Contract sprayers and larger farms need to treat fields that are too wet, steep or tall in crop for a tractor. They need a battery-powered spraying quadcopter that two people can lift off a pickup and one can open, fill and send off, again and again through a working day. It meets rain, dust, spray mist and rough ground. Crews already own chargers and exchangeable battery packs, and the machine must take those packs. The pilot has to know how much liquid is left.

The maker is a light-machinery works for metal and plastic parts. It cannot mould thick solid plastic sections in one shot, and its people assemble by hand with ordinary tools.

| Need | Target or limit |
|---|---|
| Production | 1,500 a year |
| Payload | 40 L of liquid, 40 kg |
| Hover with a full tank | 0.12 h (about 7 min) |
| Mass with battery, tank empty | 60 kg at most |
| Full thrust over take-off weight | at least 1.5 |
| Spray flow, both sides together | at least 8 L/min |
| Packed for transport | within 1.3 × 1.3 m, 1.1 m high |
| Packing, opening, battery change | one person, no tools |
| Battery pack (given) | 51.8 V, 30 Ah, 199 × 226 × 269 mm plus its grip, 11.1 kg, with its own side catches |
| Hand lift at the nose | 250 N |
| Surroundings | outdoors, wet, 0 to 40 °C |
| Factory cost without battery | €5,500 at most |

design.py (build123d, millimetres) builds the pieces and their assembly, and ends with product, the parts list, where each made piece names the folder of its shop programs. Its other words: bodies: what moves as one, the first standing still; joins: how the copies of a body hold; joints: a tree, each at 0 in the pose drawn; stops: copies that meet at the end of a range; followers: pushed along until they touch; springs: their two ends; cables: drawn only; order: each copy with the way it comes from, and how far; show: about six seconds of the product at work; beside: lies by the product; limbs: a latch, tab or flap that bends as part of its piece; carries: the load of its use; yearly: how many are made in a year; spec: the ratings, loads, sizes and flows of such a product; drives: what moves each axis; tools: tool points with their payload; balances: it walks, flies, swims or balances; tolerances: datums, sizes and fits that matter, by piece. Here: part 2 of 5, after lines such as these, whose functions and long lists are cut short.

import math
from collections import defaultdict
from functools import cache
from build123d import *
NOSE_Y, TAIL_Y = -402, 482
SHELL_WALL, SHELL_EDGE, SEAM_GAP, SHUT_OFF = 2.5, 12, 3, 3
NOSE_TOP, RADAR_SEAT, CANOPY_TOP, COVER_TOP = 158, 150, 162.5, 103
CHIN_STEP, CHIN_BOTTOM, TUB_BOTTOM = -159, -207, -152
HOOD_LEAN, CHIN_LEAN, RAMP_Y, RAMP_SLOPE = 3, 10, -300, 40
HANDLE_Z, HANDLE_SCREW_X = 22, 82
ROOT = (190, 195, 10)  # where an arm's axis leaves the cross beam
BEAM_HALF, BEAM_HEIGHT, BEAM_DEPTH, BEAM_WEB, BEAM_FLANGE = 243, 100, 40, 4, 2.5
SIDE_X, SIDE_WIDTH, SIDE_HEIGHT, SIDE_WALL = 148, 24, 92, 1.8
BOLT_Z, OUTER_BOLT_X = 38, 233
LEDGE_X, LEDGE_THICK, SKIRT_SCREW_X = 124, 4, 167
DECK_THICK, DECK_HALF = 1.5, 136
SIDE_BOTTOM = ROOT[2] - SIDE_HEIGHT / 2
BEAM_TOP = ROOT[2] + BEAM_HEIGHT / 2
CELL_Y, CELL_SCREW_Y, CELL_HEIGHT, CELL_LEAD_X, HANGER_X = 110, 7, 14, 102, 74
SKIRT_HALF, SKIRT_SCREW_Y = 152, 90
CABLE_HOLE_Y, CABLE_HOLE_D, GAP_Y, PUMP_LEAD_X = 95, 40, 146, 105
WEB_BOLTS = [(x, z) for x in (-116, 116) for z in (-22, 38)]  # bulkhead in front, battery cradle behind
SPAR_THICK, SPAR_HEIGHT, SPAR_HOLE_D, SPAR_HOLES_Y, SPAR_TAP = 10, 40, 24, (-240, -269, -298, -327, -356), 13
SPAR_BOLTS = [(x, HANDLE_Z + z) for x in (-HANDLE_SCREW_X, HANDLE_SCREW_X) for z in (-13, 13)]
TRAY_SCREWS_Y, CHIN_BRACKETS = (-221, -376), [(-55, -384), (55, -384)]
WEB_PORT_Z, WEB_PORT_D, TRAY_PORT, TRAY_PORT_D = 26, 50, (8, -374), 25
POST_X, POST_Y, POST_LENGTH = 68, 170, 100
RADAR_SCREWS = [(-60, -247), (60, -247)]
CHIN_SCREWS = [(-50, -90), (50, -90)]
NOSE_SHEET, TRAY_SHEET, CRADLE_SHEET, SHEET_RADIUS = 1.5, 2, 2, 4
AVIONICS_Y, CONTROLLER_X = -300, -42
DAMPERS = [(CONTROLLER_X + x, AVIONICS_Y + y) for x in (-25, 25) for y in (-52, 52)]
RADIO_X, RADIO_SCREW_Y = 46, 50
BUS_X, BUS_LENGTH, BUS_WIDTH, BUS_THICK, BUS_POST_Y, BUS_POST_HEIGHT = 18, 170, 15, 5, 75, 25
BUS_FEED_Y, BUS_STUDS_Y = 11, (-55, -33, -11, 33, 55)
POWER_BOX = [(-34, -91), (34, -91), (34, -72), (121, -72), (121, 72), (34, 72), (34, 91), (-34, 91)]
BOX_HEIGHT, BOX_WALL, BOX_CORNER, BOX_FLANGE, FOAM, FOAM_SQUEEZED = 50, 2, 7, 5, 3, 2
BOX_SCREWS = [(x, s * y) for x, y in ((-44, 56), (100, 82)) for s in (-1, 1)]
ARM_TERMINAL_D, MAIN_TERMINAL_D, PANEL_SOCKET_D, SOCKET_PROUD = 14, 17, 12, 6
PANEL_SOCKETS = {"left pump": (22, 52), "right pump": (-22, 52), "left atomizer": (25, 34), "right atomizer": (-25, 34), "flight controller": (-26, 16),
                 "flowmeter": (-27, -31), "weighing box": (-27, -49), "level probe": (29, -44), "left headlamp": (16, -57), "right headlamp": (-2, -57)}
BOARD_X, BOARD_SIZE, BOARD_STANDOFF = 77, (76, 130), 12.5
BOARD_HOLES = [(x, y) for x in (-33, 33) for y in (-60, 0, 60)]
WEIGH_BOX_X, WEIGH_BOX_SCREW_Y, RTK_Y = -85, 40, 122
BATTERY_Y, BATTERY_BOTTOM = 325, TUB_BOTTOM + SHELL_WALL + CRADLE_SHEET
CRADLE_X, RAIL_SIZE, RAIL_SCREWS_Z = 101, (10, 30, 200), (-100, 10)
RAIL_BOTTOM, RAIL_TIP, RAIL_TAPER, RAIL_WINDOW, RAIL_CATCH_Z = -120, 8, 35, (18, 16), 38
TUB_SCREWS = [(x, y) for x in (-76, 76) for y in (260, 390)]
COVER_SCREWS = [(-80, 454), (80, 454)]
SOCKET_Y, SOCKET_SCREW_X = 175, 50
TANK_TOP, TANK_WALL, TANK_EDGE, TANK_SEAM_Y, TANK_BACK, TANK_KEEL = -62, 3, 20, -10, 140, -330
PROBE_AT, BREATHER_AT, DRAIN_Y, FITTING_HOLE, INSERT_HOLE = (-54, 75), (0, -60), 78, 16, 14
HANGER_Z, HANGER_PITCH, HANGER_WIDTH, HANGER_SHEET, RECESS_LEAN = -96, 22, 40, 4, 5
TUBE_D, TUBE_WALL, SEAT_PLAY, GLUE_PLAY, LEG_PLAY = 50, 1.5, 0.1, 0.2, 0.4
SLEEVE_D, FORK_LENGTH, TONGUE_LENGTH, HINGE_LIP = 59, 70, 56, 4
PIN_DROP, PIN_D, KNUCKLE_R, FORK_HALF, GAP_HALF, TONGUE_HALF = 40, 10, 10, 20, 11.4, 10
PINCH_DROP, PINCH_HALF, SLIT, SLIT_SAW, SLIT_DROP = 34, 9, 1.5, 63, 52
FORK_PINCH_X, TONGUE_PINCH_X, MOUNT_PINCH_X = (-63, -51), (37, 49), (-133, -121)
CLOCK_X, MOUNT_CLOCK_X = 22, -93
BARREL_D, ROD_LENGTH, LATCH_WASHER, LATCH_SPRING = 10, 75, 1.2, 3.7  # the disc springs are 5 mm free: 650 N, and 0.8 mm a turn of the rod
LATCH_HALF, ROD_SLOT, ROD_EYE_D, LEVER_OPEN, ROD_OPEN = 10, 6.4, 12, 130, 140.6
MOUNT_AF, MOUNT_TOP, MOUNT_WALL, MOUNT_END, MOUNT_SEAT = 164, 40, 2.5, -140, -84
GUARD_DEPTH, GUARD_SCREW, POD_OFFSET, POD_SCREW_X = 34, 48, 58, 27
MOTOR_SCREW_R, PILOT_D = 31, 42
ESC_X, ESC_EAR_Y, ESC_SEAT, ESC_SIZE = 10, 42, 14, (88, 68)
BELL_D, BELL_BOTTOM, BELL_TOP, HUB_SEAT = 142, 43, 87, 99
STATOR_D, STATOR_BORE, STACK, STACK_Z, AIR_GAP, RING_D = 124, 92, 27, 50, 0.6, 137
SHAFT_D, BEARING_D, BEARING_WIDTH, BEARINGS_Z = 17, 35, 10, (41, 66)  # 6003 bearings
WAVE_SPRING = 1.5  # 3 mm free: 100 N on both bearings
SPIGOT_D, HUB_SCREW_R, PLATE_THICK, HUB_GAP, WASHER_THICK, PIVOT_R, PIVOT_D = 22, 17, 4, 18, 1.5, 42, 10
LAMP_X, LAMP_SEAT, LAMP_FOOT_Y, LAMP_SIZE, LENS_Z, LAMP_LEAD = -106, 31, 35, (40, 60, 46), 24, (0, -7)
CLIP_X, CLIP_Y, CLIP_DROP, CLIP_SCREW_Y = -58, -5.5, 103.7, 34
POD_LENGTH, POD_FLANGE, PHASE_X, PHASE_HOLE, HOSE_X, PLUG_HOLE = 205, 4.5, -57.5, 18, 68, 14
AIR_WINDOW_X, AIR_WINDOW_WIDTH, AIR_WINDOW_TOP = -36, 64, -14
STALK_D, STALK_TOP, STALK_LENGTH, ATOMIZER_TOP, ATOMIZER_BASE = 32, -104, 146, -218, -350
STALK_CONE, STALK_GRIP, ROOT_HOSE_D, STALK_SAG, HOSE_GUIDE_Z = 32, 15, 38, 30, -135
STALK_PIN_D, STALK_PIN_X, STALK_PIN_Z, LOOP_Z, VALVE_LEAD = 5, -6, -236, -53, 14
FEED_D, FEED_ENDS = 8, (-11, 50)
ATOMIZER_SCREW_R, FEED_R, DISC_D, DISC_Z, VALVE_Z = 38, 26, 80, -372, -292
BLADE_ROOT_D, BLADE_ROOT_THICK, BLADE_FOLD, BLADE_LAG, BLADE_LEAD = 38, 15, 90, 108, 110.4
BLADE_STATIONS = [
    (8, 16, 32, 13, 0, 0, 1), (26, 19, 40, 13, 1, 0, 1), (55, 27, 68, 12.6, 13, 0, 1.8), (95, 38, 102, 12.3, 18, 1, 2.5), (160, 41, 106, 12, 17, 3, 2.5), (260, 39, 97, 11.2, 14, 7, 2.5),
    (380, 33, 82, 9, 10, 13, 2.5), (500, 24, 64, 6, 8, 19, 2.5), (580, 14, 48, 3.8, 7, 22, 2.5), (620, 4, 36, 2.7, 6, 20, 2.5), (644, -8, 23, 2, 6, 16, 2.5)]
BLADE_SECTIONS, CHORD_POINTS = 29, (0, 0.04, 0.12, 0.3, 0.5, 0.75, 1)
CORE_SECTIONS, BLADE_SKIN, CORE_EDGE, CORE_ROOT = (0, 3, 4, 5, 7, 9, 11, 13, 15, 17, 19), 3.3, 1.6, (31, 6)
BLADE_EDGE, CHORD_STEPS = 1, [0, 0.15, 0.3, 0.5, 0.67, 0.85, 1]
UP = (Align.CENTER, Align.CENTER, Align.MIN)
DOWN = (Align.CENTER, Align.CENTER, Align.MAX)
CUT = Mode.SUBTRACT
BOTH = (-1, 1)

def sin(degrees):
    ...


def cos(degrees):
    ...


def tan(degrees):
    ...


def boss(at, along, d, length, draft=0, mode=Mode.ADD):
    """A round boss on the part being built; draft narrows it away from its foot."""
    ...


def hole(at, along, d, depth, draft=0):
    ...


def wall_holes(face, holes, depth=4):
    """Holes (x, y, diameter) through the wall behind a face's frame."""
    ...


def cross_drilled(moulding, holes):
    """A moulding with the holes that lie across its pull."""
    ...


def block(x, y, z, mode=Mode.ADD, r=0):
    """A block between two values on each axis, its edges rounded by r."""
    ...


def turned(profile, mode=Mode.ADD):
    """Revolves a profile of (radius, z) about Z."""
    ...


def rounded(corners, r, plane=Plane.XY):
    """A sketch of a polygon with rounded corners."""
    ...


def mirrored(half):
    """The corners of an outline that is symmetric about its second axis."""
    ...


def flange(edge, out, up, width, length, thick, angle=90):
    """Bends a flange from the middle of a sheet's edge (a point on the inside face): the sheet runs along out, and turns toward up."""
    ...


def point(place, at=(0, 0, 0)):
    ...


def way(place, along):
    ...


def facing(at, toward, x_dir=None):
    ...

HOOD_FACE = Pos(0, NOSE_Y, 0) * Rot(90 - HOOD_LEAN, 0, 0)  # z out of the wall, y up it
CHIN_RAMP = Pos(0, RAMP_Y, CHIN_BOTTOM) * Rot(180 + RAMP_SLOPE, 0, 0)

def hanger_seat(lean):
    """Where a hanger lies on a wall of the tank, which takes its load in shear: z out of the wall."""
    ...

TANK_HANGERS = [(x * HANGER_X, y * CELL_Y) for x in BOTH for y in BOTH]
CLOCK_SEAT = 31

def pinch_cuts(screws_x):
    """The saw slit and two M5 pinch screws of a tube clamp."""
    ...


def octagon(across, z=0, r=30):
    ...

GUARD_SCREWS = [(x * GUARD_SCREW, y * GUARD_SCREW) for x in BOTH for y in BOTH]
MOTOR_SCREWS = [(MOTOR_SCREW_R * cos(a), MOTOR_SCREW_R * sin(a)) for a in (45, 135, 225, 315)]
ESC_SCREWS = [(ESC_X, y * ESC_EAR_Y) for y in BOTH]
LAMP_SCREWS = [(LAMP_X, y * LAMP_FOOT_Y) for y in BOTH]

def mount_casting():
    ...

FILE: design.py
def make_motor_mount():
    with BuildPart() as mount:
        add(mount_casting())
        hole((MOUNT_END, 0, 0), (1, 0, 0), TUBE_D + SEAT_PLAY, MOUNT_SEAT - MOUNT_END)
        hole((MOUNT_END, 0, 0), (1, 0, 0), TUBE_D + SEAT_PLAY + 2.4, 2, 45)
        pinch_cuts(MOUNT_PINCH_X)
        for x in MOUNT_PINCH_X:
            hole((x, PINCH_HALF, -PINCH_DROP), (0, 1, 0), 10, 4)
        hole((MOUNT_CLOCK_X, 0, -CLOCK_SEAT), (0, 0, 1), 5, 10)
        hole((0, 0, MOUNT_TOP), (0, 0, -1), PILOT_D, 4)
        for x, y in MOTOR_SCREWS:
            hole((x, y, MOUNT_TOP), (0, 0, -1), 6.6, 4)
        hole((PHASE_X, 0, MOUNT_TOP), (0, 0, -1), PHASE_HOLE, 4)
        for x, y in GUARD_SCREWS:
            hole((x, y, 0), (0, 0, 1), 4, 10)
        for x, y in ESC_SCREWS:
            hole((x, y, ESC_SEAT), (0, 0, 1), 4, 10)
        for x, y in LAMP_SCREWS:
            hole((x, y, LAMP_SEAT), (0, 0, -1), 4, 10)
        hole((MOUNT_CLOCK_X, 0, CLOCK_SEAT), (0, 0, -1), 5, 10)  # lamp lead
    return mount.part


POD_SCREWS = [(x * POD_SCREW_X, y * POD_OFFSET) for x in BOTH for y in BOTH]
CLIP_SCREWS = [(CLIP_X, y * CLIP_SCREW_Y) for y in BOTH]


@cache
def guard_skin(inset=0):
    with BuildPart() as skin:
        extrude(octagon(MOUNT_AF - 2 * inset), amount=inset - GUARD_DEPTH, taper=4)
        fillet(skin.edges().group_by(Axis.Z)[0], 5 - inset)
    return skin.part


@cache
def air_window():
    """The speed controller's fins stand out through the guard's floor, and the air leaves at its outer end."""
    with BuildPart() as window:
        with BuildSketch(Plane.XY.offset(-GUARD_DEPTH - 1)):
            with Locations((AIR_WINDOW_X, 0)):
                RectangleRounded(MOUNT_AF, AIR_WINDOW_WIDTH, 5, align=(Align.MIN, Align.CENTER))
        extrude(amount=GUARD_DEPTH + 1 + AIR_WINDOW_TOP, taper=4)
    return window.part


def make_motor_guard():
    floor = 2 - GUARD_DEPTH
    with BuildPart() as guard:
        add(guard_skin())
        add(guard_skin(2), mode=CUT)
        hole((-90, 0, 1), (1, 0, 0), SLEEVE_D + 2.5, 20)
        with BuildPart():  # ribs take a knock on pod, stalk or clip to the rim
            for side in BOTH:
                for at, plane in ((POD_SCREW_X, Plane.XZ), (CLIP_SCREW_Y, Plane.YZ)):
                    extrude(rounded([(side * at + u, z) for u, z in mirrored([(1.2, floor - 0.5), (1, floor + 9)])], 0, plane), amount=90, both=True)
            add(guard_skin(1), mode=Mode.INTERSECT)
        for x, y in GUARD_SCREWS:
            boss((x, y, 0), (0, 0, -1), 12.5, GUARD_DEPTH - 1, -1)
            hole((x, y, -2.5), (0, 0, -1), 8.5, GUARD_DEPTH, -1)
            hole((x, y, 0), (0, 0, -1), 4.5, 2.5)
        for x, y in POD_SCREWS + CLIP_SCREWS:
            boss((x, y, floor), (0, 0, 1), 8, 10, 1)
            hole((x, y, -GUARD_DEPTH), (0, 0, 1), 2.7, 12, -0.5)
        for side in BOTH:  # antenna or atomizer lead
            hole((0, side * POD_OFFSET, floor), (0, 0, -1), PLUG_HOLE, 2)
        add(air_window(), mode=CUT)
    return guard.part


LENS_FACE = Pos(-LAMP_SIZE[0] / 2, 0, 0) * Rot(0, 2, 0) * facing((0, 0, LENS_Z), (-1, 0, 0), (0, -1, 0))


@cache
def lamp_moulding():
    length, width, height = LAMP_SIZE
    with BuildPart() as housing:
        with BuildSketch():
            RectangleRounded(length, width, 6)
        extrude(amount=height, taper=2)
        fillet(housing.edges().group_by(Axis.Z)[-1], 3)
        with BuildSketch():
            SlotCenterToCenter(2 * LAMP_FOOT_Y, 13, rotation=90)
        extrude(amount=2.5, taper=2)
        with BuildSketch():
            RectangleRounded(length - 5, width - 5, 3.5)
        extrude(amount=height - 2.5, taper=2, mode=CUT)
        for side in BOTH:
            hole((0, side * LAMP_FOOT_Y, 0), (0, 0, 1), 4.5, 2.5)
    return housing.part


LAMP_HOLES = wall_holes(LENS_FACE, [(*LAMP_LEAD, 10)])


def make_lamp_housing():
    return cross_drilled(lamp_moulding(), LAMP_HOLES)


LENS_SIZE, LAMP_BOARD = (48, 36, 16), (40, 26)


def make_lamp_lens():
    with BuildPart() as lens:
        for inset, mode in ((0, Mode.ADD), (2, CUT)):
            with BuildPart(mode=mode) as dome:
                with BuildSketch():
                    RectangleRounded(LENS_SIZE[0] - 2 * inset, LENS_SIZE[1] - 2 * inset, 9 - inset)
                extrude(amount=LENS_SIZE[2] - inset, taper=5)
                fillet(dome.edges().group_by(Axis.Z)[-1], 7 - inset)
    return lens.part


def make_lamp_board():
    with BuildPart() as board:
        with BuildSketch():
            RectangleRounded(*LAMP_BOARD, 5)
        extrude(amount=1.6)
    return board.part


CLIP_WIDTH, CLIP_FOOT, JAW_ROOT, JAW_OPEN = 22, 3.2, (16.6, 7), 15  # each jaw springs 4.3 mm, and the leg pulls out with 43 N


def make_leg_clip():
    """Hangs from z = 0, the guard's floor; its jaws draw the leg against the bridge between them when the arm is folded."""
    seat, end = GUARD_DEPTH - CLIP_DROP, CLIP_SCREW_Y + 5.5
    jaw = [(9.5, 21.2), (18, 10.4), (18.3, -4.8), (13.8, -11.2), (18.6, -19.6), (16, -21), (10.4, -11.2), (15.4, -4), (15.1, 8.9), (7.8, 18)]
    jaws = mirrored([(12, -CLIP_FOOT), *((y, seat + z) for y, z in jaw)])
    with BuildPart() as clip:
        with BuildSketch(Plane.YZ):
            add(rounded([(-end, -CLIP_FOOT), (-end, 0), (end, 0), (end, -CLIP_FOOT), *((CLIP_Y + y, z) for y, z in jaws)], 1.2))
            add(rounded([(CLIP_Y + y, z) for y, z in mirrored([(9, -CLIP_FOOT), (6.5, seat + 21.5)])], 1.2), mode=CUT)
        extrude(amount=CLIP_WIDTH / 2, both=True, taper=0.6)
        for side in BOTH:
            hole((0, side * CLIP_SCREW_Y, 0), (0, 0, -1), 4, CLIP_FOOT)
    return clip.part


def pod_flange():
    with BuildSketch() as outline:
        SlotCenterToCenter(2 * POD_SCREW_X, 16)
        Circle(22.5)
    extrude(outline.sketch, amount=-POD_FLANGE, taper=1)
    for side in BOTH:
        hole((side * POD_SCREW_X, 0, 0), (0, 0, -1), 4, POD_FLANGE, -1)


def make_antenna_pod():
    with BuildPart() as pod:
        turned([(0, 0), (21, 0), (19.5, -70), (11, -POD_LENGTH), (0, -POD_LENGTH)])
        fillet(pod.edges().filter_by(GeomType.CIRCLE).sort_by(Axis.Z)[0], 9)
        pod_flange()
        with BuildPart(mode=CUT) as room:
            turned([(0, 0), (19, 0), (17.5, -70), (9.1, 2 - POD_LENGTH), (0, 2 - POD_LENGTH)])
            fillet(room.edges().filter_by(GeomType.CIRCLE).sort_by(Axis.Z)[0], 7)
    return pod.part


# ---------------------------------------------------------------- atomizer

STALK_ROOT_Z = (STALK_TOP - GUARD_DEPTH - STALK_CONE - STALK_GRIP) / 2  # the middle of the hose that bends
ROOT_HOSE_LENGTH = STALK_GRIP - STALK_TOP - GUARD_DEPTH - STALK_CONE


@cache
def stalk_socket_moulding():
    end, r = -STALK_CONE - STALK_GRIP, STALK_D / 2
    with BuildPart() as part:
        pod_flange()
        turned([(0, 0), (22, 0), (ROOT_HOSE_D / 2, -STALK_CONE), (r + 0.15, -STALK_CONE), (r, end), (0, end)])
        turned([(0, 0), (19, 0), (r + 0.2, 3 - STALK_CONE), (r - 2.8, 2.5 - STALK_CONE), (r - 3, end), (0, end)], CUT)
    return part.part


def stalk_pin_hole(z):
    """The pin passes beside the cable."""
    return (STALK_PIN_X, -20, z), (0, 1, 0), STALK_PIN_D, 40


STALK_SOCKET_HOLES = [((0, -22, LOOP_Z + GUARD_DEPTH), (0, 1, 0), PLUG_HOLE, 44)]


def make_stalk_socket():
    return cross_drilled(stalk_socket_moulding(), STALK_SOCKET_HOLES)


def make_stalk_tube():
    with BuildPart() as stalk:
        Cylinder(STALK_D / 2, STALK_LENGTH, align=DOWN)
        Cylinder(STALK_D / 2 - 1, STALK_LENGTH, align=DOWN, mode=CUT)
        hole(*stalk_pin_hole(STALK_PIN_Z - STALK_TOP))
    return stalk.part


ATOMIZER_SCREWS = [(ATOMIZER_SCREW_R * cos(a), ATOMIZER_SCREW_R * sin(a)) for a in (60, 180, 300)]
ATOMIZER_HEIGHT, ATOMIZER_SEAT = ATOMIZER_TOP - ATOMIZER_BASE, STALK_TOP - STALK_LENGTH - ATOMIZER_BASE
ATOMIZER_STEP = 50
VALVE_FACE = Pos(39, 0, 0) * Rot(0, -1.5, 0) * facing((0, 0, VALVE_Z - ATOMIZER_BASE), (1, 0, 0), (0, 1, 0))


@cache
def atomizer_moulding():
    """Stands on z = 0, the base."""
    r = STALK_D / 2
    with BuildPart() as housing:
        turned([(0, 0), (33, 0), (32.2, ATOMIZER_STEP), (31, ATOMIZER_STEP), (30.2, 84), (20, ATOMIZER_SEAT + 4), (ROOT_HOSE_D / 2, ATOMIZER_HEIGHT - 9),
                (ROOT_HOSE_D / 2 - 0.1, ATOMIZER_HEIGHT), (0, ATOMIZER_HEIGHT)])
        with BuildSketch(Plane.XY.offset(ATOMIZER_STEP)):  # ribs
            with PolarLocations(30.6, 9, 60, 270):
                Rectangle(3, 2.4)
        extrude(amount=33, taper=0.6)
        with BuildSketch():  # the channel for the feed hose, whose face carries the valve
            with Locations((24, 0)):
                RectangleRounded(30, 30, 6)
        extrude(amount=78, taper=1.5)
        for a in (60, 180, 300):
            with BuildSketch():
                with PolarLocations(ATOMIZER_SCREW_R - 4, 1, a):
                    SlotCenterToCenter(8, 8)
            extrude(amount=16, taper=1.5)
        with BuildSketch():
            with Locations((24, 0)):
                RectangleRounded(25, 25, 3.5)
        extrude(amount=75.5, taper=1.5, mode=CUT)
        turned([(0, 0), (30.5, 0), (29.7, ATOMIZER_STEP - 4), (28.5, ATOMIZER_STEP - 1), (27.7, 83), (20.5, ATOMIZER_SEAT - 3),
                (r - 3, ATOMIZER_SEAT - 3), (r - 3, ATOMIZER_SEAT), (r + 0.17, ATOMIZER_SEAT), (r + 0.5, ATOMIZER_HEIGHT), (0, ATOMIZER_HEIGHT)], CUT)
        for x, y in ATOMIZER_SCREWS:
            hole((x, y, 0), (0, 0, 1), 2.8, 13, 0.5)
    return housing.part


ATOMIZER_HOLES = [stalk_pin_hole(STALK_PIN_Z - ATOMIZER_BASE), *wall_holes(VALVE_FACE, [(0, 0, 12), (0, VALVE_LEAD, 4)])]


def make_atomizer_housing():
    return cross_drilled(atomizer_moulding(), ATOMIZER_HOLES)


SPINNER_SCREWS = [(0, -12.5), (0, 12.5)]
FEED_BOSS = 9
BASE_HOLES = [*(((x, 0, FEED_BOSS), (0, 0, -1), d, FEED_BOSS + 3) for x, d in ((0, 10), (FEED_R, FEED_D + 0.1))),
              *wall_holes(Pos(), [*((x, y, 4) for x, y in ATOMIZER_SCREWS), *((x, y, 3.4) for x, y in SPINNER_SCREWS)], 3)]


@cache
def base_casting():
    """The motor is bedded on it in paste; it sheds the heat to the rotor's wash and to the liquid in the feed pipe."""
    with BuildPart() as base:
        turned([(0, 0), (46, 0), (45.8, -6), (43.5, -6), (43, -3), (0, -3)])
        boss((FEED_R, 0, 0), (0, 0, 1), 14, FEED_BOSS, 2)
        hole((FEED_R, 0, -3), (0, 0, 1), FEED_D - 0.6, FEED_BOSS + 3, 3)
    return base.part


def make_atomizer_base():
    return cross_drilled(base_casting(), BASE_HOLES)


def make_feed_pipe():
    return make_ring(FEED_D - 2, FEED_D, FEED_ENDS[1] - FEED_ENDS[0])


def make_spray_disc():
    """A dish whose vanes fling the liquid off its rim."""
    r = DISC_D / 2
    with BuildPart() as disc:
        turned([(0, 0), (r - 9, 0), (r, 5), (r - 0.3, 7), (r - 9.6, 2.2), (7, 2.2), (6, 8), (0, 8)])
        with BuildSketch(Plane.XY.offset(9)):
            with PolarLocations(r - 4.8, 24):
                Rectangle(7, 1.2)
        vanes = extrude(amount=-8, taper=-2, mode=Mode.PRIVATE)
        with BuildPart():
            add(vanes)
            turned([(0, 1), (r - 9, 1), (r, 6), (r, 10), (0, 10)], Mode.INTERSECT)
        with BuildSketch():  # the motor shaft's flat drives it
            Circle(3.03)
            with Locations((5.03, 0)):
                Rectangle(5, 8, mode=CUT)
        extrude(amount=8, mode=CUT)
    return disc.part


# ---------------------------------------------------------------- motor and rotor

TOWER_TOP = BEARINGS_Z[1] + BEARING_WIDTH


@cache
def carrier_casting():
    seat, bore = STATOR_BORE / 2, BEARING_D / 2
    with BuildPart() as carrier:
        turned([(bore - 2, MOUNT_TOP - 3), (PILOT_D / 2 + 0.5, MOUNT_TOP - 3), (PILOT_D / 2 + 0.8, MOUNT_TOP - 0.5), (seat + 2.7, MOUNT_TOP - 0.5), (seat + 2.3, STACK_Z + 0.5),
                (seat + 1, STACK_Z + 0.5), (seat + 0.4, TOWER_TOP + 0.5), (seat - 2.5, TOWER_TOP + 0.5), (seat - 3.7, MOUNT_TOP + 5), (seat - 5, MOUNT_TOP + 3.5),
                (bore + 5.5, MOUNT_TOP + 3.5), (bore + 4.2, MOUNT_TOP + 5), (bore + 3, TOWER_TOP + 0.5), (bore - 3.2, TOWER_TOP + 0.5)])
        with BuildSketch(Plane.XY.offset(MOUNT_TOP + 1)):  # spokes, which take the motor's screws
            with PolarLocations(MOTOR_SCREW_R + 1, 4, 45):
                Rectangle(25, 4)
            with Locations(*MOTOR_SCREWS):
                Circle(6.2)
        extrude(amount=10, taper=3)
        for x, y in MOTOR_SCREWS:
            hole((x, y, MOUNT_TOP - 0.5), (0, 0, 1), 4.7, 9, 2)
    return carrier.part


CARRIER_OUTSIDE = [(PILOT_D / 2 - 0.5, MOUNT_TOP - 2.5), (PILOT_D / 2 - 0.02, MOUNT_TOP - 2), (PILOT_D / 2 - 0.02, MOUNT_TOP), (STATOR_BORE / 2 + 2, MOUNT_TOP), (STATOR_BORE / 2 + 2, STACK_Z),
                   (STATOR_BORE / 2 - 0.02, STACK_Z), (STATOR_BORE / 2 - 0.02, TOWER_TOP - 0.5), (STATOR_BORE / 2 - 0.52, TOWER_TOP)]
BEARING_SEAT, SLIDING_SEAT = BEARING_D / 2 - 0.008, BEARING_D / 2 + 0.008  # the lower bearing is pressed in and takes the lift; the upper slides on a wave spring
SPRING_FLOOR = BEARINGS_Z[1] - WAVE_SPRING
CARRIER_BORE = [(BEARING_D / 2 + 0.5, TOWER_TOP), (SLIDING_SEAT, TOWER_TOP - 0.5), (SLIDING_SEAT, SPRING_FLOOR), (BEARING_D / 2 - 1.8, SPRING_FLOOR),
                (BEARING_D / 2 - 1.8, BEARINGS_Z[0] + BEARING_WIDTH), (BEARING_SEAT, BEARINGS_Z[0] + BEARING_WIDTH), (BEARING_SEAT, MOUNT_TOP - 2), (BEARING_D / 2 + 0.5, MOUNT_TOP - 2.5)]
CARRIER_DRAINS = [(((STATOR_BORE / 2 + 2) * cos(a), (STATOR_BORE / 2 + 2) * sin(a), MOUNT_TOP + 6.1), (-cos(a), -sin(a), 0), 5, 9) for a in range(0, 360, 90)]


def make_stator_carrier():
    with BuildPart() as carrier:
        add(carrier_casting())
        turned(CARRIER_OUTSIDE + CARRIER_BORE, Mode.INTERSECT)
        for x, y in MOTOR_SCREWS:
            hole((x, y, MOUNT_TOP), (0, 0, 1), 6, 12)
    return cross_drilled(carrier.part, CARRIER_DRAINS)


HUB_SCREWS = [(HUB_SCREW_R * cos(a), HUB_SCREW_R * sin(a)) for a in (45, 135, 225, 315)]
RING_TOP, HUB_D, VENT_R, VENT_D = STACK_Z + STACK + 2, 46, 46, 26


@cache
def bell_casting():
    r, ring = BELL_D / 2, RING_D / 2
    with BuildPart() as bell:
        turned([(ring - 0.5, BELL_BOTTOM - 0.5), (r + 1.5, BELL_BOTTOM - 0.5), (r + 0.4, BELL_TOP - 2.5), (r - 2.5, BELL_TOP + 0.5), (HUB_D / 2 + 1, BELL_TOP + 0.5), (HUB_D / 2 + 0.5, HUB_SEAT + 0.5),
                (7, HUB_SEAT + 0.5), (8, TOWER_TOP - 0.5), (11, TOWER_TOP - 0.5), (12, HUB_SEAT - 3.5), (19.5, HUB_SEAT - 3.5), (20.5, BELL_TOP - 1), (24, BELL_TOP - 3.5),
                (ring - 5, BELL_TOP - 3), (ring - 1.9, BELL_TOP - 5.5)])
        with BuildSketch(Plane.XY.offset(HUB_SEAT - 1)):  # webs, which take the propeller's screws
            with PolarLocations(HUB_SCREW_R - 1, 4, 45):
                Rectangle(12.5, 9.6)
        extrude(amount=-11, taper=3)
        for x, y in HUB_SCREWS:
            hole((x, y, HUB_SEAT + 0.5), (0, 0, -1), 3.9, 10, 2)
        for a in range(0, 360, 60):  # cooling air for the winding
            hole((VENT_R * cos(a), VENT_R * sin(a), BELL_TOP + 1), (0, 0, -1), VENT_D, 6, 3)
        with BuildSketch(Plane.XY.offset(BELL_TOP - 2.2)):  # notches round the rim
            with PolarLocations(r, 12, 15):
                RectangleRounded(9, 18, 1.5)
        extrude(amount=4, taper=-8, mode=CUT)
    return bell.part


BELL_OUTSIDE = [(HUB_D / 2 - 0.5, HUB_SEAT), (HUB_D / 2, HUB_SEAT - 0.5), (HUB_D / 2, BELL_TOP), (BELL_D / 2 - 3, BELL_TOP), (BELL_D / 2, BELL_TOP - 3), (BELL_D / 2, BELL_BOTTOM)]


def make_motor_bell():
    with BuildPart() as bell:
        add(bell_casting())
        turned([(0, HUB_SEAT), *BELL_OUTSIDE, (0, BELL_BOTTOM)], Mode.INTERSECT)
        turned([(0, BELL_BOTTOM), (RING_D / 2 + 0.5, BELL_BOTTOM), (RING_D / 2, BELL_BOTTOM + 0.5), (RING_D / 2, RING_TOP), (20, RING_TOP), (20, TOWER_TOP), (0, TOWER_TOP)], CUT)
        hole((0, 0, HUB_SEAT), (0, 0, -1), SHAFT_D, 30)
        hole((0, 0, HUB_SEAT), (0, 0, -1), SHAFT_D + 1, 1, 45)
        for x, y in HUB_SCREWS:
            hole((x, y, HUB_SEAT), (0, 0, -1), 5, 14)
    return bell.part


SHAFT_END = BEARINGS_Z[0] + 0.6  # the journal slides through the inner rings; the screw clamps them and their spacer against the bell
SHAFT_PROFILE = [(SHAFT_D / 2 - 0.6, SHAFT_END), (SHAFT_D / 2 - 0.006, SHAFT_END + 1), (SHAFT_D / 2 - 0.006, TOWER_TOP), (SHAFT_D / 2 + 0.02, TOWER_TOP + 1), (SHAFT_D / 2 + 0.02, HUB_SEAT),
                 (SPIGOT_D / 2 - 0.05, HUB_SEAT), (SPIGOT_D / 2 - 0.05, HUB_SEAT + 6)]


def make_motor_shaft():
    with BuildPart() as shaft:
        turned([(0, SHAFT_END), *SHAFT_PROFILE, (0, HUB_SEAT + 6)])
        chamfer(shaft.edges().filter_by(GeomType.CIRCLE).sort_by(Axis.Z)[-1], 0.5)
        hole((0, 0, SHAFT_END), (0, 0, 1), 6, 14)
    return shaft.part


PLATE_OUTLINE, PLATE_CORNER = [(-56, -13), (0, -27), (56, -13), (56, 13), (0, 27), (-56, 13)], 12


def make_hub_plate():
    with BuildPart() as plate:
        with BuildSketch():
            add(rounded(PLATE_OUTLINE, PLATE_CORNER))
            Circle(SPIGOT_D / 2, mode=CUT)
            with Locations(*HUB_SCREWS):
                Circle(2.65, mode=CUT)
            with GridLocations(2 * PIVOT_R, 0, 2, 1):
                Circle(PIVOT_D / 2, mode=CUT)
        extrude(amount=PLATE_THICK)
    return plate.part


HUB_RING = (44, 9)  # outside, wall


def make_hub_ring():
    with BuildPart() as ring:
        Cylinder(HUB_RING[0] / 2, HUB_GAP, align=UP)
        drilled(Plane.XY, [(0, 0, HUB_RING[0] - 2 * HUB_RING[1]), *((x, y, 5.3) for x, y in HUB_SCREWS)], HUB_GAP)
    return ring.part


def blade_stations():
    """Sections that close up toward root and tip, on smooth curves that never overshoot the stations."""
    rows = BLADE_STATIONS
    rates = [[(v - u) / (b[0] - a[0]) for u, v in zip(a, b)] for a, b in zip(rows, rows[1:])]
    slopes = [rates[0], *([2 * p * q / (p + q) if p * q > 0 else 0 for p, q in zip(a, b)] for a, b in zip(rates, rates[1:])), rates[-1]]
    for i in range(BLADE_SECTIONS):
        x = rows[0][0] + (rows[-1][0] - rows[0][0]) * sin(90 * i / (BLADE_SECTIONS - 1)) ** 2
        k = sum(row[0] < x for row in rows[1:-1])
        h = rows[k + 1][0] - rows[k][0]
        t = (x - rows[k][0]) / h
        yield [(1 - t) ** 2 * ((1 + 2 * t) * a + t * h * p) + t * t * ((3 - 2 * t) * b + (t - 1) * h * q) for a, b, p, q in zip(rows[k], rows[k + 1], slopes[k], slopes[k + 1])]


def blade_section(station, hand, core=False):
    """Points of the upper and the lower face at one station, from leading to trailing edge; hand 1 turns anticlockwise."""
    x, lead, chord, thick, pitch, rise, thinning = station
    start, end = (BLADE_SKIN / chord, math.sqrt(thick) / (2.8 + 1.5 * thinning)) if core else (0, 1)
    faces, crest = [], 1 / (1 + 2 * thinning)
    for side in (1, -1):
        points = []
        for share in CHORD_POINTS:
            u = start + (end - start) * share
            depth = BLADE_EDGE + (thick - BLADE_EDGE) * math.sqrt(u / crest) * ((1 - u) / (1 - crest)) ** thinning
            if core:
                depth = CORE_EDGE + max(thick - 2 * BLADE_SKIN - 2.4, 0.4) * 2.6 * math.sqrt(share) * (1 - share)
            along, camber = lead - u * chord, 0.12 * chord * u * (1 - u) * min(pitch / 6, 1)
            up = camber + side * depth / 2
            points.append(Vector(x, hand * (along * cos(pitch) - (up if 0 < share < 1 else camber) * sin(pitch)), rise + along * sin(pitch) + up * cos(pitch)))
        faces.append(points)
    return faces


@cache
def blade_sections(hand, core=False):
    return {k: blade_section(station, hand, core) for k, station in enumerate(blade_stations()) if k in CORE_SECTIONS or not core}


def blade_body(hand, core=False):
    wires = []
    for upper, lower in blade_sections(hand, core).values():
        curves = [Edge.make_spline(face, parameters=CHORD_STEPS) for face in (upper, lower)]
        wires.append(Wire([curves[0], Edge.make_line(upper[-1], lower[-1]), curves[1], Edge.make_line(lower[0], upper[0])]))
    d, thick = CORE_ROOT if core else (BLADE_ROOT_D, BLADE_ROOT_THICK)
    with BuildPart() as part:
        for side in BOTH:
            boss((0, 0, 0), (0, 0, side), d, thick / 2, 1.5)
        add(Solid.make_loft(wires, ruled=core))
    return part.part


def blade_eye():
    hole((0, 0, BLADE_ROOT_THICK), (0, 0, -1), PIVOT_D + 1.95, 2 * BLADE_ROOT_THICK)


def core_pips(hand):
    """They hold the core in the middle of the second mould."""
    middles = [(upper[4] + lower[4]) / 2 for upper, lower in blade_sections(hand, core=True).values()]
    with BuildPart() as pips:
        for inner, outer in zip(middles[3::2], middles[4::2]):
            with BuildSketch(Plane(origin=(inner + outer) / 2)):
                Rectangle(6, 2.5)
            extrude(amount=8, both=True, taper=3)
    return pips.part


@cache
def make_blade_core(hand):  # the solid blade is too thick for one shot, so it is moulded in two of the same nylon
    with BuildPart() as core:
        add(core_pips(hand))
        add(blade_body(hand), mode=Mode.INTERSECT)
        add(blade_body(hand, core=True))
        blade_eye()
    return core.part


@cache
def make_blade(hand):
    with BuildPart() as blade:
        add(blade_body(hand))
        blade_eye()
        add(blade_body(hand, core=True), mode=CUT)
        add(core_pips(hand), mode=CUT)
    return blade.part


HOLDER_SECTION, HOLDER_THICK, HOLDER_RIM, HOLDER_MOUTH, HOLDER_SLOT = 18, 18, 13, 36, 7


def make_blade_holder():
    """Slides over both folded blades and is pressed onto the arm tube, whose axis is z; y runs up the rotor's axis. Turned over, it fits the other hand."""
    upper, lower = blade_sections(1)[HOLDER_SECTION]
    lead, trail = ((upper[k] + lower[k]) / 2 for k in (0, -1))
    slots = [[(side * PIVOT_R - p.Y, HUB_SEAT + PLATE_THICK + HUB_GAP / 2 + p.Z + 1) for p in (lead, trail)] for side in BOTH]
    (left, top), (right, bottom), r = slots[0][0], slots[1][1], TUBE_D / 2 + HOLDER_RIM
    left, right, top, bottom = round(left - HOLDER_RIM), round(right + HOLDER_RIM), round(top + HOLDER_RIM), round(bottom - HOLDER_RIM)
    outline = [(r, -28), (r, 28), (22, 46), (22, bottom), (right, bottom), (right, top), (left, top), (left, bottom), (-22, bottom), (-22, 46), (-r, 28), (-r, -28)]
    with BuildPart() as holder:
        extrude(rounded(outline, 6), amount=HOLDER_THICK, taper=1.5)
        hole((0, 0, 0), (0, 0, 1), TUBE_D - 2, HOLDER_THICK, -1.5)
        extrude(rounded(mirrored([(HOLDER_MOUTH / 2 + 8, -31), (HOLDER_MOUTH / 2 - 2, -12)]), 0), amount=HOLDER_THICK, taper=-1.5, mode=CUT)
        for a, b in slots:
            with BuildSketch():
                SlotCenterPoint((Vector(a) + Vector(b)) / 2, a, HOLDER_SLOT - 1)
            extrude(amount=HOLDER_THICK, taper=-1.5, mode=CUT)
    return holder.part


# ---------------------------------------------------------------- frame

BEAM_MITRE = 30
CLINCH_HOLE = {3: 5.4, 4: 5.4, 5: 6.4, 6: 8.7}  # for self-clinching standoffs M3 and nuts M4 to M6
CROSS_SECTION = [(ROOT[1] - depth, ROOT[2] + z) for z, depth in mirrored(
    [(BEAM_HEIGHT / 2, 0), (BEAM_HEIGHT / 2, BEAM_DEPTH), (BEAM_HEIGHT / 2 - BEAM_FLANGE, BEAM_DEPTH), (BEAM_HEIGHT / 2 - BEAM_FLANGE, BEAM_WEB + 1), (BEAM_HEIGHT / 2 - BEAM_FLANGE - 1, BEAM_WEB)])]

WEB_HOLES = [*((s * x, ROOT[2] + z * BOLT_Z, 9) for s in BOTH for x in (SIDE_X, OUTER_BOLT_X) for z in BOTH), *((s * ROOT[0], ROOT[2], WEB_PORT_D) for s in BOTH),
             *((x, z, CLINCH_HOLE[6]) for x, z in WEB_BOLTS), *((x, z, 5.5) for x, z in SPAR_BOLTS), (0, WEB_PORT_Z, WEB_PORT_D)]
BEAM_TOP_HOLES = [(s * x, y, CLINCH_HOLE[5]) for x, y in ((POST_X, POST_Y), (SOCKET_SCREW_X, SOCKET_Y)) for s in BOTH]


def make_cross_beam():
    with BuildPart() as beam:
        extrude(rounded(CROSS_SECTION, 0, Plane.YZ), amount=BEAM_HALF, both=True)
        for side in BOTH:
            split(bisect_by=Plane(origin=(side * BEAM_HALF, ROOT[1], 0), z_dir=(side * cos(BEAM_MITRE), -sin(BEAM_MITRE), 0)), keep=Keep.BOTTOM)
        drilled(Plane.XZ.offset(-ROOT[1]), WEB_HOLES, BEAM_WEB + 1)
        drilled(Plane.XY.offset(BEAM_TOP), BEAM_TOP_HOLES, -BEAM_FLANGE)
    return beam.part


def drilled(plane, holes, depth):
    """A pattern of holes (x, y, diameter) from a plane."""
    with BuildSketch(plane) as pattern:
        for x, y, d in holes:
            with Locations((x, y)):
                Circle(d / 2)
    extrude(pattern.sketch, amount=depth, mode=CUT)


def side_section():
    """A box with two screw bosses, a ledge for deck and load cells, and one for the skirt: outline and hollow in (x, z)."""
    x0, x1, z0, z1 = SIDE_X - SIDE_WIDTH / 2, SIDE_X + SIDE_WIDTH / 2, SIDE_BOTTOM, SIDE_BOTTOM + SIDE_HEIGHT
    outline = [(LEDGE_X - 9, z0), (SKIRT_SCREW_X + 6, z0), (SKIRT_SCREW_X + 6, z0 + LEDGE_THICK), (x1, z0 + LEDGE_THICK), (x1, z1 - 16), (x1 - 5, z1 - 3), (x1 - 8, z1),
               (x0 + 8, z1), (x0 + 5, z1 - 3), (x0, z1 - 16), (x0, z0 + LEDGE_THICK), (LEDGE_X - 9, z0 + LEDGE_THICK)]
    inner = SIDE_WIDTH / 2 - SIDE_WALL
    return outline, [(SIDE_X + x, z) for x, z in mirrored([(3, z0 + 14.5), (inner - 2, z0 + 10), (inner, z0 + 10), (inner, z1 - 17), (inner - 2, z1 - 14.5)])]


PORT_D, PORT_THREAD = 6.8, 24


def make_side_beam():
    outline, hollow = side_section()
    end = ROOT[1] - BEAM_WEB
    with BuildPart() as beam:
        with BuildSketch(Plane.XZ):
            add(rounded(outline, 0))
            add(rounded(hollow, 0), mode=CUT)
            with Locations(*((SIDE_X, ROOT[2] + z * BOLT_Z) for z in BOTH)):
                Circle(PORT_D / 2, mode=CUT)
        extrude(amount=end, both=True)
        for side in BOTH:
            drilled(Plane.XZ.offset(side * end), [(SIDE_X, ROOT[2] + z * BOLT_Z, 8) for z in BOTH], -side * PORT_THREAD)
        drilled(Plane.YZ.offset(SIDE_X - 15), [(y, ROOT[2], CABLE_HOLE_D) for y in (-CABLE_HOLE_Y, 0, CABLE_HOLE_Y)], 30)
        drilled(Plane.XY.offset(SIDE_BOTTOM), [*((x, y, 5.5) for x, y in CELL_SCREWS if x > 0), *((SKIRT_SCREW_X, y * SKIRT_SCREW_Y, 4) for y in BOTH)], LEDGE_THICK)
    return beam.part


CELL_SCREWS = [(x * LEDGE_X, y * CELL_Y + k * CELL_SCREW_Y) for x in BOTH for y in BOTH for k in BOTH]
BUS_POSTS = [(x * BUS_X, y * BUS_POST_Y) for x in BOTH for y in BOTH]
DECK_GROMMETS = [PROBE_AT, *((x * CELL_LEAD_X, y * CELL_Y) for x in BOTH for y in BOTH)]


def make_power_deck():
    with BuildPart() as deck:
        with BuildSketch():
            RectangleRounded(2 * (LEDGE_X + 10), 2 * DECK_HALF, 8)
        extrude(amount=-DECK_THICK)
        drilled(Plane.XY, [*((x, y, 6) for x, y in CELL_SCREWS), *((x, y, 5.5) for x, y in BUS_POSTS), *((x, y, 16) for x, y in TANK_HANGERS),
                           *((BOARD_X + x, y, CLINCH_HOLE[3]) for x, y in BOARD_HOLES), *((WEIGH_BOX_X, y * WEIGH_BOX_SCREW_Y, 4.5) for y in BOTH),
                           *((0, y * RTK_Y, 5.5) for y in BOTH), *((x, y, PLUG_HOLE) for x, y in DECK_GROMMETS), *((x, y, CLINCH_HOLE[4]) for x, y in BOX_SCREWS)], -DECK_THICK)
    return deck.part


def make_bus_bar():
    with BuildPart() as bar:
        Box(BUS_WIDTH, BUS_LENGTH, BUS_THICK, align=UP)
        drilled(Plane.XY, [(0, BUS_FEED_Y, 8.4), *((0, y, 5) for y in BUS_STUDS_Y), *((0, y * BUS_POST_Y, 5.5) for y in BOTH)], BUS_THICK)
    return bar.part


ARM_STUDS_Y = [y for y in BUS_STUDS_Y if y != -BUS_FEED_Y]
TERMINALS = [(pole * BUS_X, pole * y, d) for pole in BOTH for y, d in [(BUS_FEED_Y, MAIN_TERMINAL_D), *((y, ARM_TERMINAL_D) for y in ARM_STUDS_Y)]]
SEAL_OUTLINE, SEAL_CORNER = mirrored([(30, -68), (30, 68)]), 5


def box_outline(grown=0):
    """The corners of the power box, moved outward, each with its radius."""
    corners = []
    for a, b, c in zip([POWER_BOX[-1], *POWER_BOX], POWER_BOX, [*POWER_BOX[1:], POWER_BOX[0]]):
        before, after = (Vector(b) - Vector(a)).normalized(), (Vector(c) - Vector(b)).normalized()
        corners.append((b[0] + grown * (before.Y + after.Y), b[1] - grown * (before.X + after.X), BOX_CORNER + grown * before.cross(after).Z))
    return corners


def box_plan(grown, z):
    with BuildSketch(Plane.XY.offset(z)) as plan:
        add(rounded(POWER_BOX, BOX_CORNER))
        if grown:
            offset(amount=grown)
    return plan.sketch


def make_power_box():
    """Shuts the bus bars and the board in; z = 0 is the deck. Its feet set the squeeze of the gasket."""
    rim = FOAM_SQUEEZED
    with BuildPart() as box:
        extrude(box_plan(0, rim), amount=BOX_HEIGHT - rim, taper=1.2)
        fillet(box.edges().group_by(Axis.Z)[-1], BOX_WALL + 0.5)
        extrude(box_plan(BOX_FLANGE, rim), amount=BOX_WALL)
        for x, y in BOX_SCREWS:
            boss((x, y, rim), (0, 0, 1), 16, BOX_WALL)
            boss((x, y, 0), (0, 0, 1), 8.5, rim)
            hole((x, y, 0), (0, 0, 1), 5, rim + BOX_WALL, -1)
        extrude(box_plan(-BOX_WALL, rim), amount=BOX_HEIGHT - rim - BOX_WALL, taper=1.2, mode=CUT)
        drilled(Plane.XY.offset(BOX_HEIGHT), [*((x, y, d + 1.4) for x, y, d in TERMINALS), *((BOARD_X + x, y, PANEL_SOCKET_D + 0.2) for x, y in PANEL_SOCKETS.values())], -BOX_WALL)
    return box.part


def make_box_gasket():
    with BuildPart() as gasket:
        extrude(box_plan(BOX_FLANGE, 0), amount=FOAM)
        extrude(box_plan(-BOX_WALL, 0), amount=FOAM, mode=CUT)
    return gasket.part


def make_terminal_seal():
    with BuildPart() as seal:
        extrude(rounded(SEAL_OUTLINE, SEAL_CORNER), amount=FOAM)
        drilled(Plane.XY, TERMINALS, FOAM)
    return seal.part


def make_power_board():
    with BuildPart() as board:
        with BuildSketch():
            RectangleRounded(*BOARD_SIZE, 3)
        extrude(amount=1.6)
        drilled(Plane.XY, [(x, y, 3.2) for x, y in BOARD_HOLES], 1.6)
    return board.part


SHELF_TOP, FOOT_BOTTOM = RADAR_SEAT - SHELL_WALL, CHIN_BOTTOM + SHELL_WALL
NOSE_BEND, CRADLE_BEND = SHEET_RADIUS + NOSE_SHEET, SHEET_RADIUS + CRADLE_SHEET
BULKHEAD_Y, WINDOW_SILL = -ROOT[1] - NOSE_SHEET, 68
BULKHEAD_FOOT = CHIN_BOTTOM - (ROOT[1] + RAMP_Y) * tan(RAMP_SLOPE) + SHELL_WALL / cos(RAMP_SLOPE) + NOSE_BEND * tan(45 - RAMP_SLOPE / 2)
BULKHEAD_FLANGES = [((0, BULKHEAD_Y, SHELF_TOP - NOSE_BEND), (0, 0, 1), (0, -1, 0), 150, 110, NOSE_SHEET, 90),
                    ((0, BULKHEAD_Y, BULKHEAD_FOOT), (0, 0, -1), (0, -1, 0), 126, 58, NOSE_SHEET, 90 - RAMP_SLOPE)]


def make_bulkhead():
    outline = mirrored([(112, BULKHEAD_FOOT), (124, -32), (124, 48), (84, SHELF_TOP - NOSE_BEND)])
    with BuildPart() as sheet:
        with BuildSketch(Plane.XZ.offset(ROOT[1])):
            add(rounded(outline, 3))
            with Locations((0, WINDOW_SILL + 28)):
                RectangleRounded(130, 56, 12, mode=CUT)
        extrude(amount=NOSE_SHEET)
        for bend in BULKHEAD_FLANGES:
            flange(*bend)
        drilled(Plane.XZ.offset(ROOT[1]), [*((x, z, 6.6) for x, z in WEB_BOLTS + SPAR_BOLTS), (0, WEB_PORT_Z, WEB_PORT_D)], NOSE_SHEET)
        drilled(Plane.XY.offset(SHELF_TOP), [*((x, y, CLINCH_HOLE[5]) for x, y in RADAR_SCREWS), (0, RADAR_SCREWS[0][1], 12)], -NOSE_SHEET)
        drilled(Plane(CHIN_RAMP), [(x, y, CLINCH_HOLE[4]) for x, y in CHIN_SCREWS], -8)
    return sheet.part


TRAY_TOP = HANDLE_Z - SPAR_HEIGHT / 2
SPAR_END = point(HOOD_FACE, (0, HANDLE_Z, -SHELL_WALL))
SPAR_THREADS = [(SPAR_END, way(HOOD_FACE, (0, 0, -1)), 5, SPAR_TAP), *(((0, BULKHEAD_Y, z), (0, -1, 0), 5, SPAR_TAP) for x, z in SPAR_BOLTS if x > 0),
                *(((0, y, TRAY_TOP), (0, 0, 1), 4, 10) for y in TRAY_SCREWS_Y)]


def make_nose_spar():
    """Two carry the handle's load to the cross beam."""
    with BuildPart() as spar:
        block((-SPAR_THICK / 2, SPAR_THICK / 2), (NOSE_Y, BULKHEAD_Y), (TRAY_TOP, TRAY_TOP + SPAR_HEIGHT))
        split(bisect_by=Plane(HOOD_FACE).offset(-SHELL_WALL), keep=Keep.BOTTOM)
        drilled(Plane.YZ.offset(-SPAR_THICK / 2), [(y, HANDLE_Z, SPAR_HOLE_D) for y in SPAR_HOLES_Y], SPAR_THICK)
        for one in SPAR_THREADS:
            hole(*one)
    return spar.part


TRAY_SCREWS = [(x * HANDLE_SCREW_X, y) for x in BOTH for y in TRAY_SCREWS_Y]
RADIO_SCREWS = [(RADIO_X, AVIONICS_Y + y * RADIO_SCREW_Y) for y in BOTH]


def make_avionics_tray():
    half = HANDLE_SCREW_X + 7
    with BuildPart() as sheet:
        extrude(rounded(mirrored([(half, NOSE_Y + 7.5), (half, BULKHEAD_Y - 16)]), 5, Plane.XY.offset(TRAY_TOP)), amount=-TRAY_SHEET)
        drilled(Plane.XY.offset(TRAY_TOP), [*((x, y, 4.5) for x, y in DAMPERS + RADIO_SCREWS), *((x, y, 5.3) for x, y in TRAY_SCREWS + CHIN_BRACKETS), (*TRAY_PORT, TRAY_PORT_D)], -TRAY_SHEET)
    return sheet.part


BRACKET_UNDER, BRACKET_WIDTH = TRAY_TOP - TRAY_SHEET - NOSE_SHEET, 30
BRACKET_EDGE = NOSE_Y + (SHELL_WALL + NOSE_BEND + (SHEET_RADIUS - BRACKET_UNDER) * sin(CHIN_LEAN)) / cos(CHIN_LEAN)
BRACKET_FLANGE = (0, BRACKET_EDGE, BRACKET_UNDER), (0, -1, 0), (0, 0, -1), BRACKET_WIDTH, 25, NOSE_SHEET, 90 + CHIN_LEAN


def make_chin_bracket():
    screw_y = CHIN_BRACKETS[0][1]
    with BuildPart() as sheet:
        block((-BRACKET_WIDTH / 2, BRACKET_WIDTH / 2), (BRACKET_EDGE, screw_y + 8), (BRACKET_UNDER, BRACKET_UNDER + NOSE_SHEET))
        fillet(sheet.edges().filter_by(Axis.Z).group_by(Axis.Y)[-1], 5)
        flange(*BRACKET_FLANGE)
        hole((0, screw_y, BRACKET_UNDER), (0, 0, 1), CLINCH_HOLE[4], NOSE_SHEET)
    return sheet.part


CRADLE_FRONT, CRADLE_LOW, CRADLE_HIGH = ROOT[1] + CRADLE_BEND, BATTERY_BOTTOM + SHEET_RADIUS, COVER_TOP - SHELL_WALL - CRADLE_BEND


def cradle_flanges(hand):
    return [((hand * CRADLE_X, COVER_SCREWS[0][1], CRADLE_HIGH), (0, 0, 1), (-hand, 0, 0), 20, 28, CRADLE_SHEET, 90),
            ((hand * CRADLE_X, BATTERY_Y, CRADLE_LOW), (0, 0, -1), (-hand, 0, 0), 222, 34, CRADLE_SHEET, 90),
            ((hand * (CRADLE_X + CRADLE_SHEET), CRADLE_FRONT, 8), (0, -1, 0), (hand, 0, 0), 84, 19, CRADLE_SHEET, 90)]


def cradle_side(hand):
    outline = [(CRADLE_FRONT, CRADLE_LOW), (444, CRADLE_LOW), (469, 0), (469, CRADLE_HIGH), (430, CRADLE_HIGH), (400, 66), (CRADLE_FRONT, 66)]
    with BuildPart() as sheet:
        with BuildSketch(Plane.YZ.offset(hand * CRADLE_X)):
            add(rounded(outline, 3))
            with Locations((268, -45), (385, -45)):
                RectangleRounded(72, 140, 20, mode=CUT)
        extrude(amount=hand * CRADLE_SHEET)
        for bend in cradle_flanges(hand):
            flange(*bend)
        drilled(Plane.YZ.offset(hand * CRADLE_X), [(BATTERY_Y, z, 4.5) for z in RAIL_SCREWS_Z], hand * CRADLE_SHEET)
        drilled(Plane.XZ.offset(-ROOT[1]), [(x, z, 6.6) for x, z in WEB_BOLTS], -CRADLE_SHEET)
        drilled(Plane.XY.offset(BATTERY_BOTTOM), [(x, y, CLINCH_HOLE[4]) for x, y in TUB_SCREWS], -CRADLE_SHEET)
        drilled(Plane.XY.offset(COVER_TOP), [(x, y, CLINCH_HOLE[4]) for x, y in COVER_SCREWS], -5)
    return sheet.part


def make_cradle_left():
    return cradle_side(1)


def make_cradle_right():
    return cradle_side(-1)


HANGER_UNDER = SIDE_BOTTOM - CELL_HEIGHT - HANGER_SHEET


def hanger_flange(lean):
    """Its inside lies on the heads of the tank's inserts."""
    drop = HANGER_UNDER - SHEET_RADIUS - HANGER_Z
    return (0, TANK_BACK + drop * tan(lean) + (1.5 - SHEET_RADIUS) / cos(lean), HANGER_UNDER), (0, 1, 0), (0, 0, -1), HANGER_WIDTH, drop + 11, HANGER_SHEET, 90 + lean


def tank_hanger(lean):
    bend = hanger_flange(lean)
    with BuildPart() as sheet:
        block((-HANGER_WIDTH / 2, HANGER_WIDTH / 2), (CELL_Y - 15, bend[0][1]), (HANGER_UNDER, HANGER_UNDER + HANGER_SHEET))
        fillet(sheet.edges().filter_by(Axis.Z).group_by(Axis.Y)[0], 8)
        flange(*bend)
        hole((0, CELL_Y, HANGER_UNDER), (0, 0, 1), CLINCH_HOLE[6], HANGER_SHEET)
        drilled(Plane(hanger_seat(lean)), [(k * HANGER_PITCH / 2, 0, 7.5) for k in BOTH], 8)
    return sheet.part


def make_rear_tank_hanger():
    return tank_hanger(0)


def make_front_tank_hanger():
    return tank_hanger(RECESS_LEAN)


@cache
def rail_blank():
    """Its point finds the battery's groove; the battery's pawl catches in its window."""
    thick, width, length = RAIL_SIZE
    top = RAIL_BOTTOM + length
    with BuildPart() as rail:
        with BuildSketch(Plane.YZ):
            add(rounded(mirrored([(width / 2, RAIL_BOTTOM), (width / 2, top - RAIL_TAPER), (RAIL_TIP / 2, top)]), 3))
            with Locations((0, RAIL_CATCH_Z)):
                RectangleRounded(*RAIL_WINDOW, 0.8, align=(Align.CENTER, Align.MAX), mode=CUT)
        extrude(amount=-thick)
    return rail.part


def make_battery_rail():
    return cross_drilled(rail_blank(), [((0, 0, z), (-1, 0, 0), 4, RAIL_SIZE[0]) for z in RAIL_SCREWS_Z])


# ---------------------------------------------------------------- standard parts

CAP_HEADS = {3: (5.5, 2.5), 4: (7, 3), 5: (8.5, 4), 6: (10, 5), 8: (13, 6)}  # ISO 4762: head, key
NUTS = {5: (8, 4.7, 6.2), 6: (10, 5.2, 7), 8: (13, 6.8, 9.2), 12: (18, 6, 6)}  # across flats, hexagon, overall


def screw_shank(d, length, tip=None):
    point_length, point_r = (0.8 * d, 0.1 * d) if tip else (0.12 * d, 0.38 * d)
    turned([(0, 0), (d / 2, 0), (d / 2, point_length - length), (point_r, -length), (0, -length)])


def hexagon(across, z, height, mode=Mode.ADD):
    with BuildSketch(Plane.XY.offset(z)) as outline:
        RegularPolygon(across / 2, 6, major_radius=False)
    extrude(outline.sketch, amount=height, mode=mode)


def make_cap_screw(d, length):
    head, key = CAP_HEADS[d]
    with BuildPart() as screw:
        turned([(0, 0), (head / 2, 0), (head / 2, 0.9 * d), (0.45 * head, d), (0, d)])
        screw_shank(d, length)
        hexagon(key, d, -0.55 * d, CUT)
    return screw.part


def make_button_screw(d, length):
    with BuildPart() as screw:
        turned([(0, 0), (0.95 * d, 0), (0.95 * d, 0.08 * d), (0.8 * d, 0.3 * d), (0.45 * d, 0.55 * d), (0, 0.55 * d)])
        screw_shank(d, length)
        hexagon(0.62 * d, 0.55 * d, -0.35 * d, CUT)
    return screw.part


def make_tapping_screw(d, length):
    with BuildPart() as screw:
        turned([(0, 0), (0.95 * d, 0), (0.95 * d, 0.48 * d), (0.64 * d, 0.83 * d), (0, 0.83 * d)])
        screw_shank(d, length, tip=True)
        hexagon(0.7 * d, 0.83 * d, -0.4 * d, CUT)
    return screw.part


def make_shoulder_screw(d, length):
    """ISO 7379; the shoulder's end lies on z = 0."""
    head, height, thread = 16, 7, 13
    r = d / 2 - 0.02
    with BuildPart() as screw:
        turned([(0, 0), (r - 0.3, 0), (r, 0.3), (r, length), (head / 2, length), (head / 2, length + height - 0.5), (head / 2 - 0.5, length + height), (0, length + height)])
        screw_shank(d - 2, thread)
        hexagon(d / 2, length + height, -0.6 * height, CUT)
    return screw.part


def make_nut(d):
    across, body, height = NUTS[d]
    with BuildPart() as nut:
        hexagon(across, 0, body)
        Cylinder(0.45 * across, height, align=UP)
        Cylinder(d / 2, height, align=UP, mode=CUT)
    return nut.part


def make_ring(bore, outside, height):
    """Washers, spacers, bushes and bearing rings."""
    with BuildPart() as ring:
        Cylinder(outside / 2, height, align=UP)
        Cylinder(bore / 2, height, align=UP, mode=CUT)
    return ring.part


def make_clinch_nut(d):
    body, height = {4: (7.9, 2), 5: (8.7, 2), 6: (11, 4)}[d]
    with BuildPart() as nut:
        turned([(d / 2, -0.9), (CLINCH_HOLE[d] / 2, -0.9), (CLINCH_HOLE[d] / 2, 0), (body / 2, 0), (body / 2, height), (d / 2, height)])
    return nut.part


def make_tank_insert():
    with BuildPart() as nut:
        turned([(3, 1.5), (6, 1.5), (6, 1.2), (10, 1.2), (10, 0), (INSERT_HOLE / 2 - 0.1, 0), (INSERT_HOLE / 2 - 0.1, -17), (0, -17), (0, -14), (3, -14)])
    return nut.part


def make_fold_bush():
    with BuildPart() as bush:
        turned([(PIN_D / 2 + 0.01, 1), (9, 1), (9, 0), (PIN_D / 2 + 1, 0), (PIN_D / 2 + 1, -8.2), (PIN_D / 2 + 0.6, -9), (PIN_D / 2 + 0.01, -9)])
    return bush.part


def make_dowel(d, length):
    with BuildPart() as pin:
        Cylinder(d / 2, length, align=UP)
        chamfer(pin.edges().filter_by(GeomType.CIRCLE), 0.1 * d)
    return pin.part


def make_spring_pin(d, length):
    """ISO 8752, as it sits in its hole."""
    with BuildPart() as pin:
        add(make_dowel(d, length))
        hole((0, 0, 0), (0, 0, 1), 0.6 * d, length)
        block((-0.3, 0.3), (0, d), (0, length), CUT)
    return pin.part


def make_grommet(seat, bore, outside, panel, lip):
    r, rim = seat / 2, outside / 2
    with BuildPart() as grommet:
        turned([(bore / 2, lip), (rim - 0.5, lip), (rim, 0), (r, 0), (r, -panel), (rim, -panel), (rim - 0.5, -panel - lip), (bore / 2, -panel - lip)])
    return grommet.part


def make_cable_bush(seat, length):
    r = seat / 2 - 0.05
    with BuildPart() as bush:
        turned([(r - 1.2, 1.5), (r + 2, 1.5), (r + 2, 0), (r, 0), (r, -length), (r - 1.2, -length)])
    return bush.part


def make_edge_trim():
    with BuildPart() as trim:
        block((-50, 50), (-2, 2), (-4, 1.5))
        block((-50, 50), (-NOSE_SHEET / 2, NOSE_SHEET / 2), (-4, 0), CUT)
    return trim.part


def make_edge_clip():
    """Grips the beam's lower flange; its tie holds the lead on the z axis."""
    edge = ROOT[1] - BEAM_DEPTH - GAP_Y
    with BuildPart() as clip:
        block((-5, 5), (-4, edge + 8), (-1.5, BEAM_FLANGE + 1.5), r=1)
        block((-5, 5), (edge, edge + 8), (0, BEAM_FLANGE), CUT)
        hole((0, 0, -2), (0, 0, 1), 5, 8)
    return clip.part


def make_latch_spring():
    """Four disc springs in series between two thrust washers, as squeezed by the shut cam."""
    bore, rim, thick, rise = 2.6, 7.5, 0.7, LATCH_SPRING / 4
    with BuildPart() as stack:
        for z, up in ((0, 1), (2 * rise, -1), (2 * rise, 1), (4 * rise, -1)):
            turned([(r, LATCH_WASHER + z + up * h) for r, h in ((rim - 0.4, 0), (rim, 0), (rim, thick), (bore + 0.4, rise), (bore, rise), (bore, rise - thick))][::up])
        for z in (0, LATCH_WASHER + LATCH_SPRING):
            add(Pos(0, 0, z) * make_ring(2 * bore, 2 * rim, LATCH_WASHER))
    return stack.part


def make_draw_rod():
    """DIN 444 swing bolt M5."""
    with BuildPart() as rod:
        boss((0, -3, 0), (0, 1, 0), ROD_EYE_D, 6)
        boss((0, 0, 0), (1, 0, 0), 5, ROD_LENGTH)
        hole((0, -3, 0), (0, 1, 0), 5.08, 6)
    return rod.part


def make_board_standoff():
    with BuildPart() as post:
        turned([(1.5, -DECK_THICK), (CLINCH_HOLE[3] / 2, -DECK_THICK), (CLINCH_HOLE[3] / 2, BOARD_STANDOFF), (1.5, BOARD_STANDOFF)])
    return post.part


def make_canopy_post():
    with BuildPart() as post:
        hexagon(10, 0, POST_LENGTH)
        screw_shank(5, 10)
        hole((0, 0, POST_LENGTH), (0, 0, -1), 5, 14)
    return post.part


def make_bus_insulator():
    with BuildPart() as post:
        hexagon(15, 0, BUS_POST_HEIGHT)
        hole((0, 0, 0), (0, 0, 1), 5, 10)
        hole((0, 0, BUS_POST_HEIGHT), (0, 0, -1), 5, 10)
    return post.part


LUG_END, FUSE_END = (18, 0, 3), (36, 0, 4)
TERMINAL_HEIGHT = BOX_HEIGHT + SOCKET_PROUD - BUS_POST_HEIGHT - BUS_THICK


def ring_lug(end, barrel):
    with BuildPart() as part:
        Cylinder(5, 1.5, align=UP)
        block((0, 12), (-2.5, 2.5), (0, 1.5))
        boss(end, (-1, 0, 0), barrel, end[0] - 9)
        Cylinder(2.65, 1.5, align=UP, mode=CUT)
    return part.part


def make_cable_lug():
    return ring_lug(LUG_END, 5.5)


def make_feed_fuse():
    return ring_lug(FUSE_END, 10)
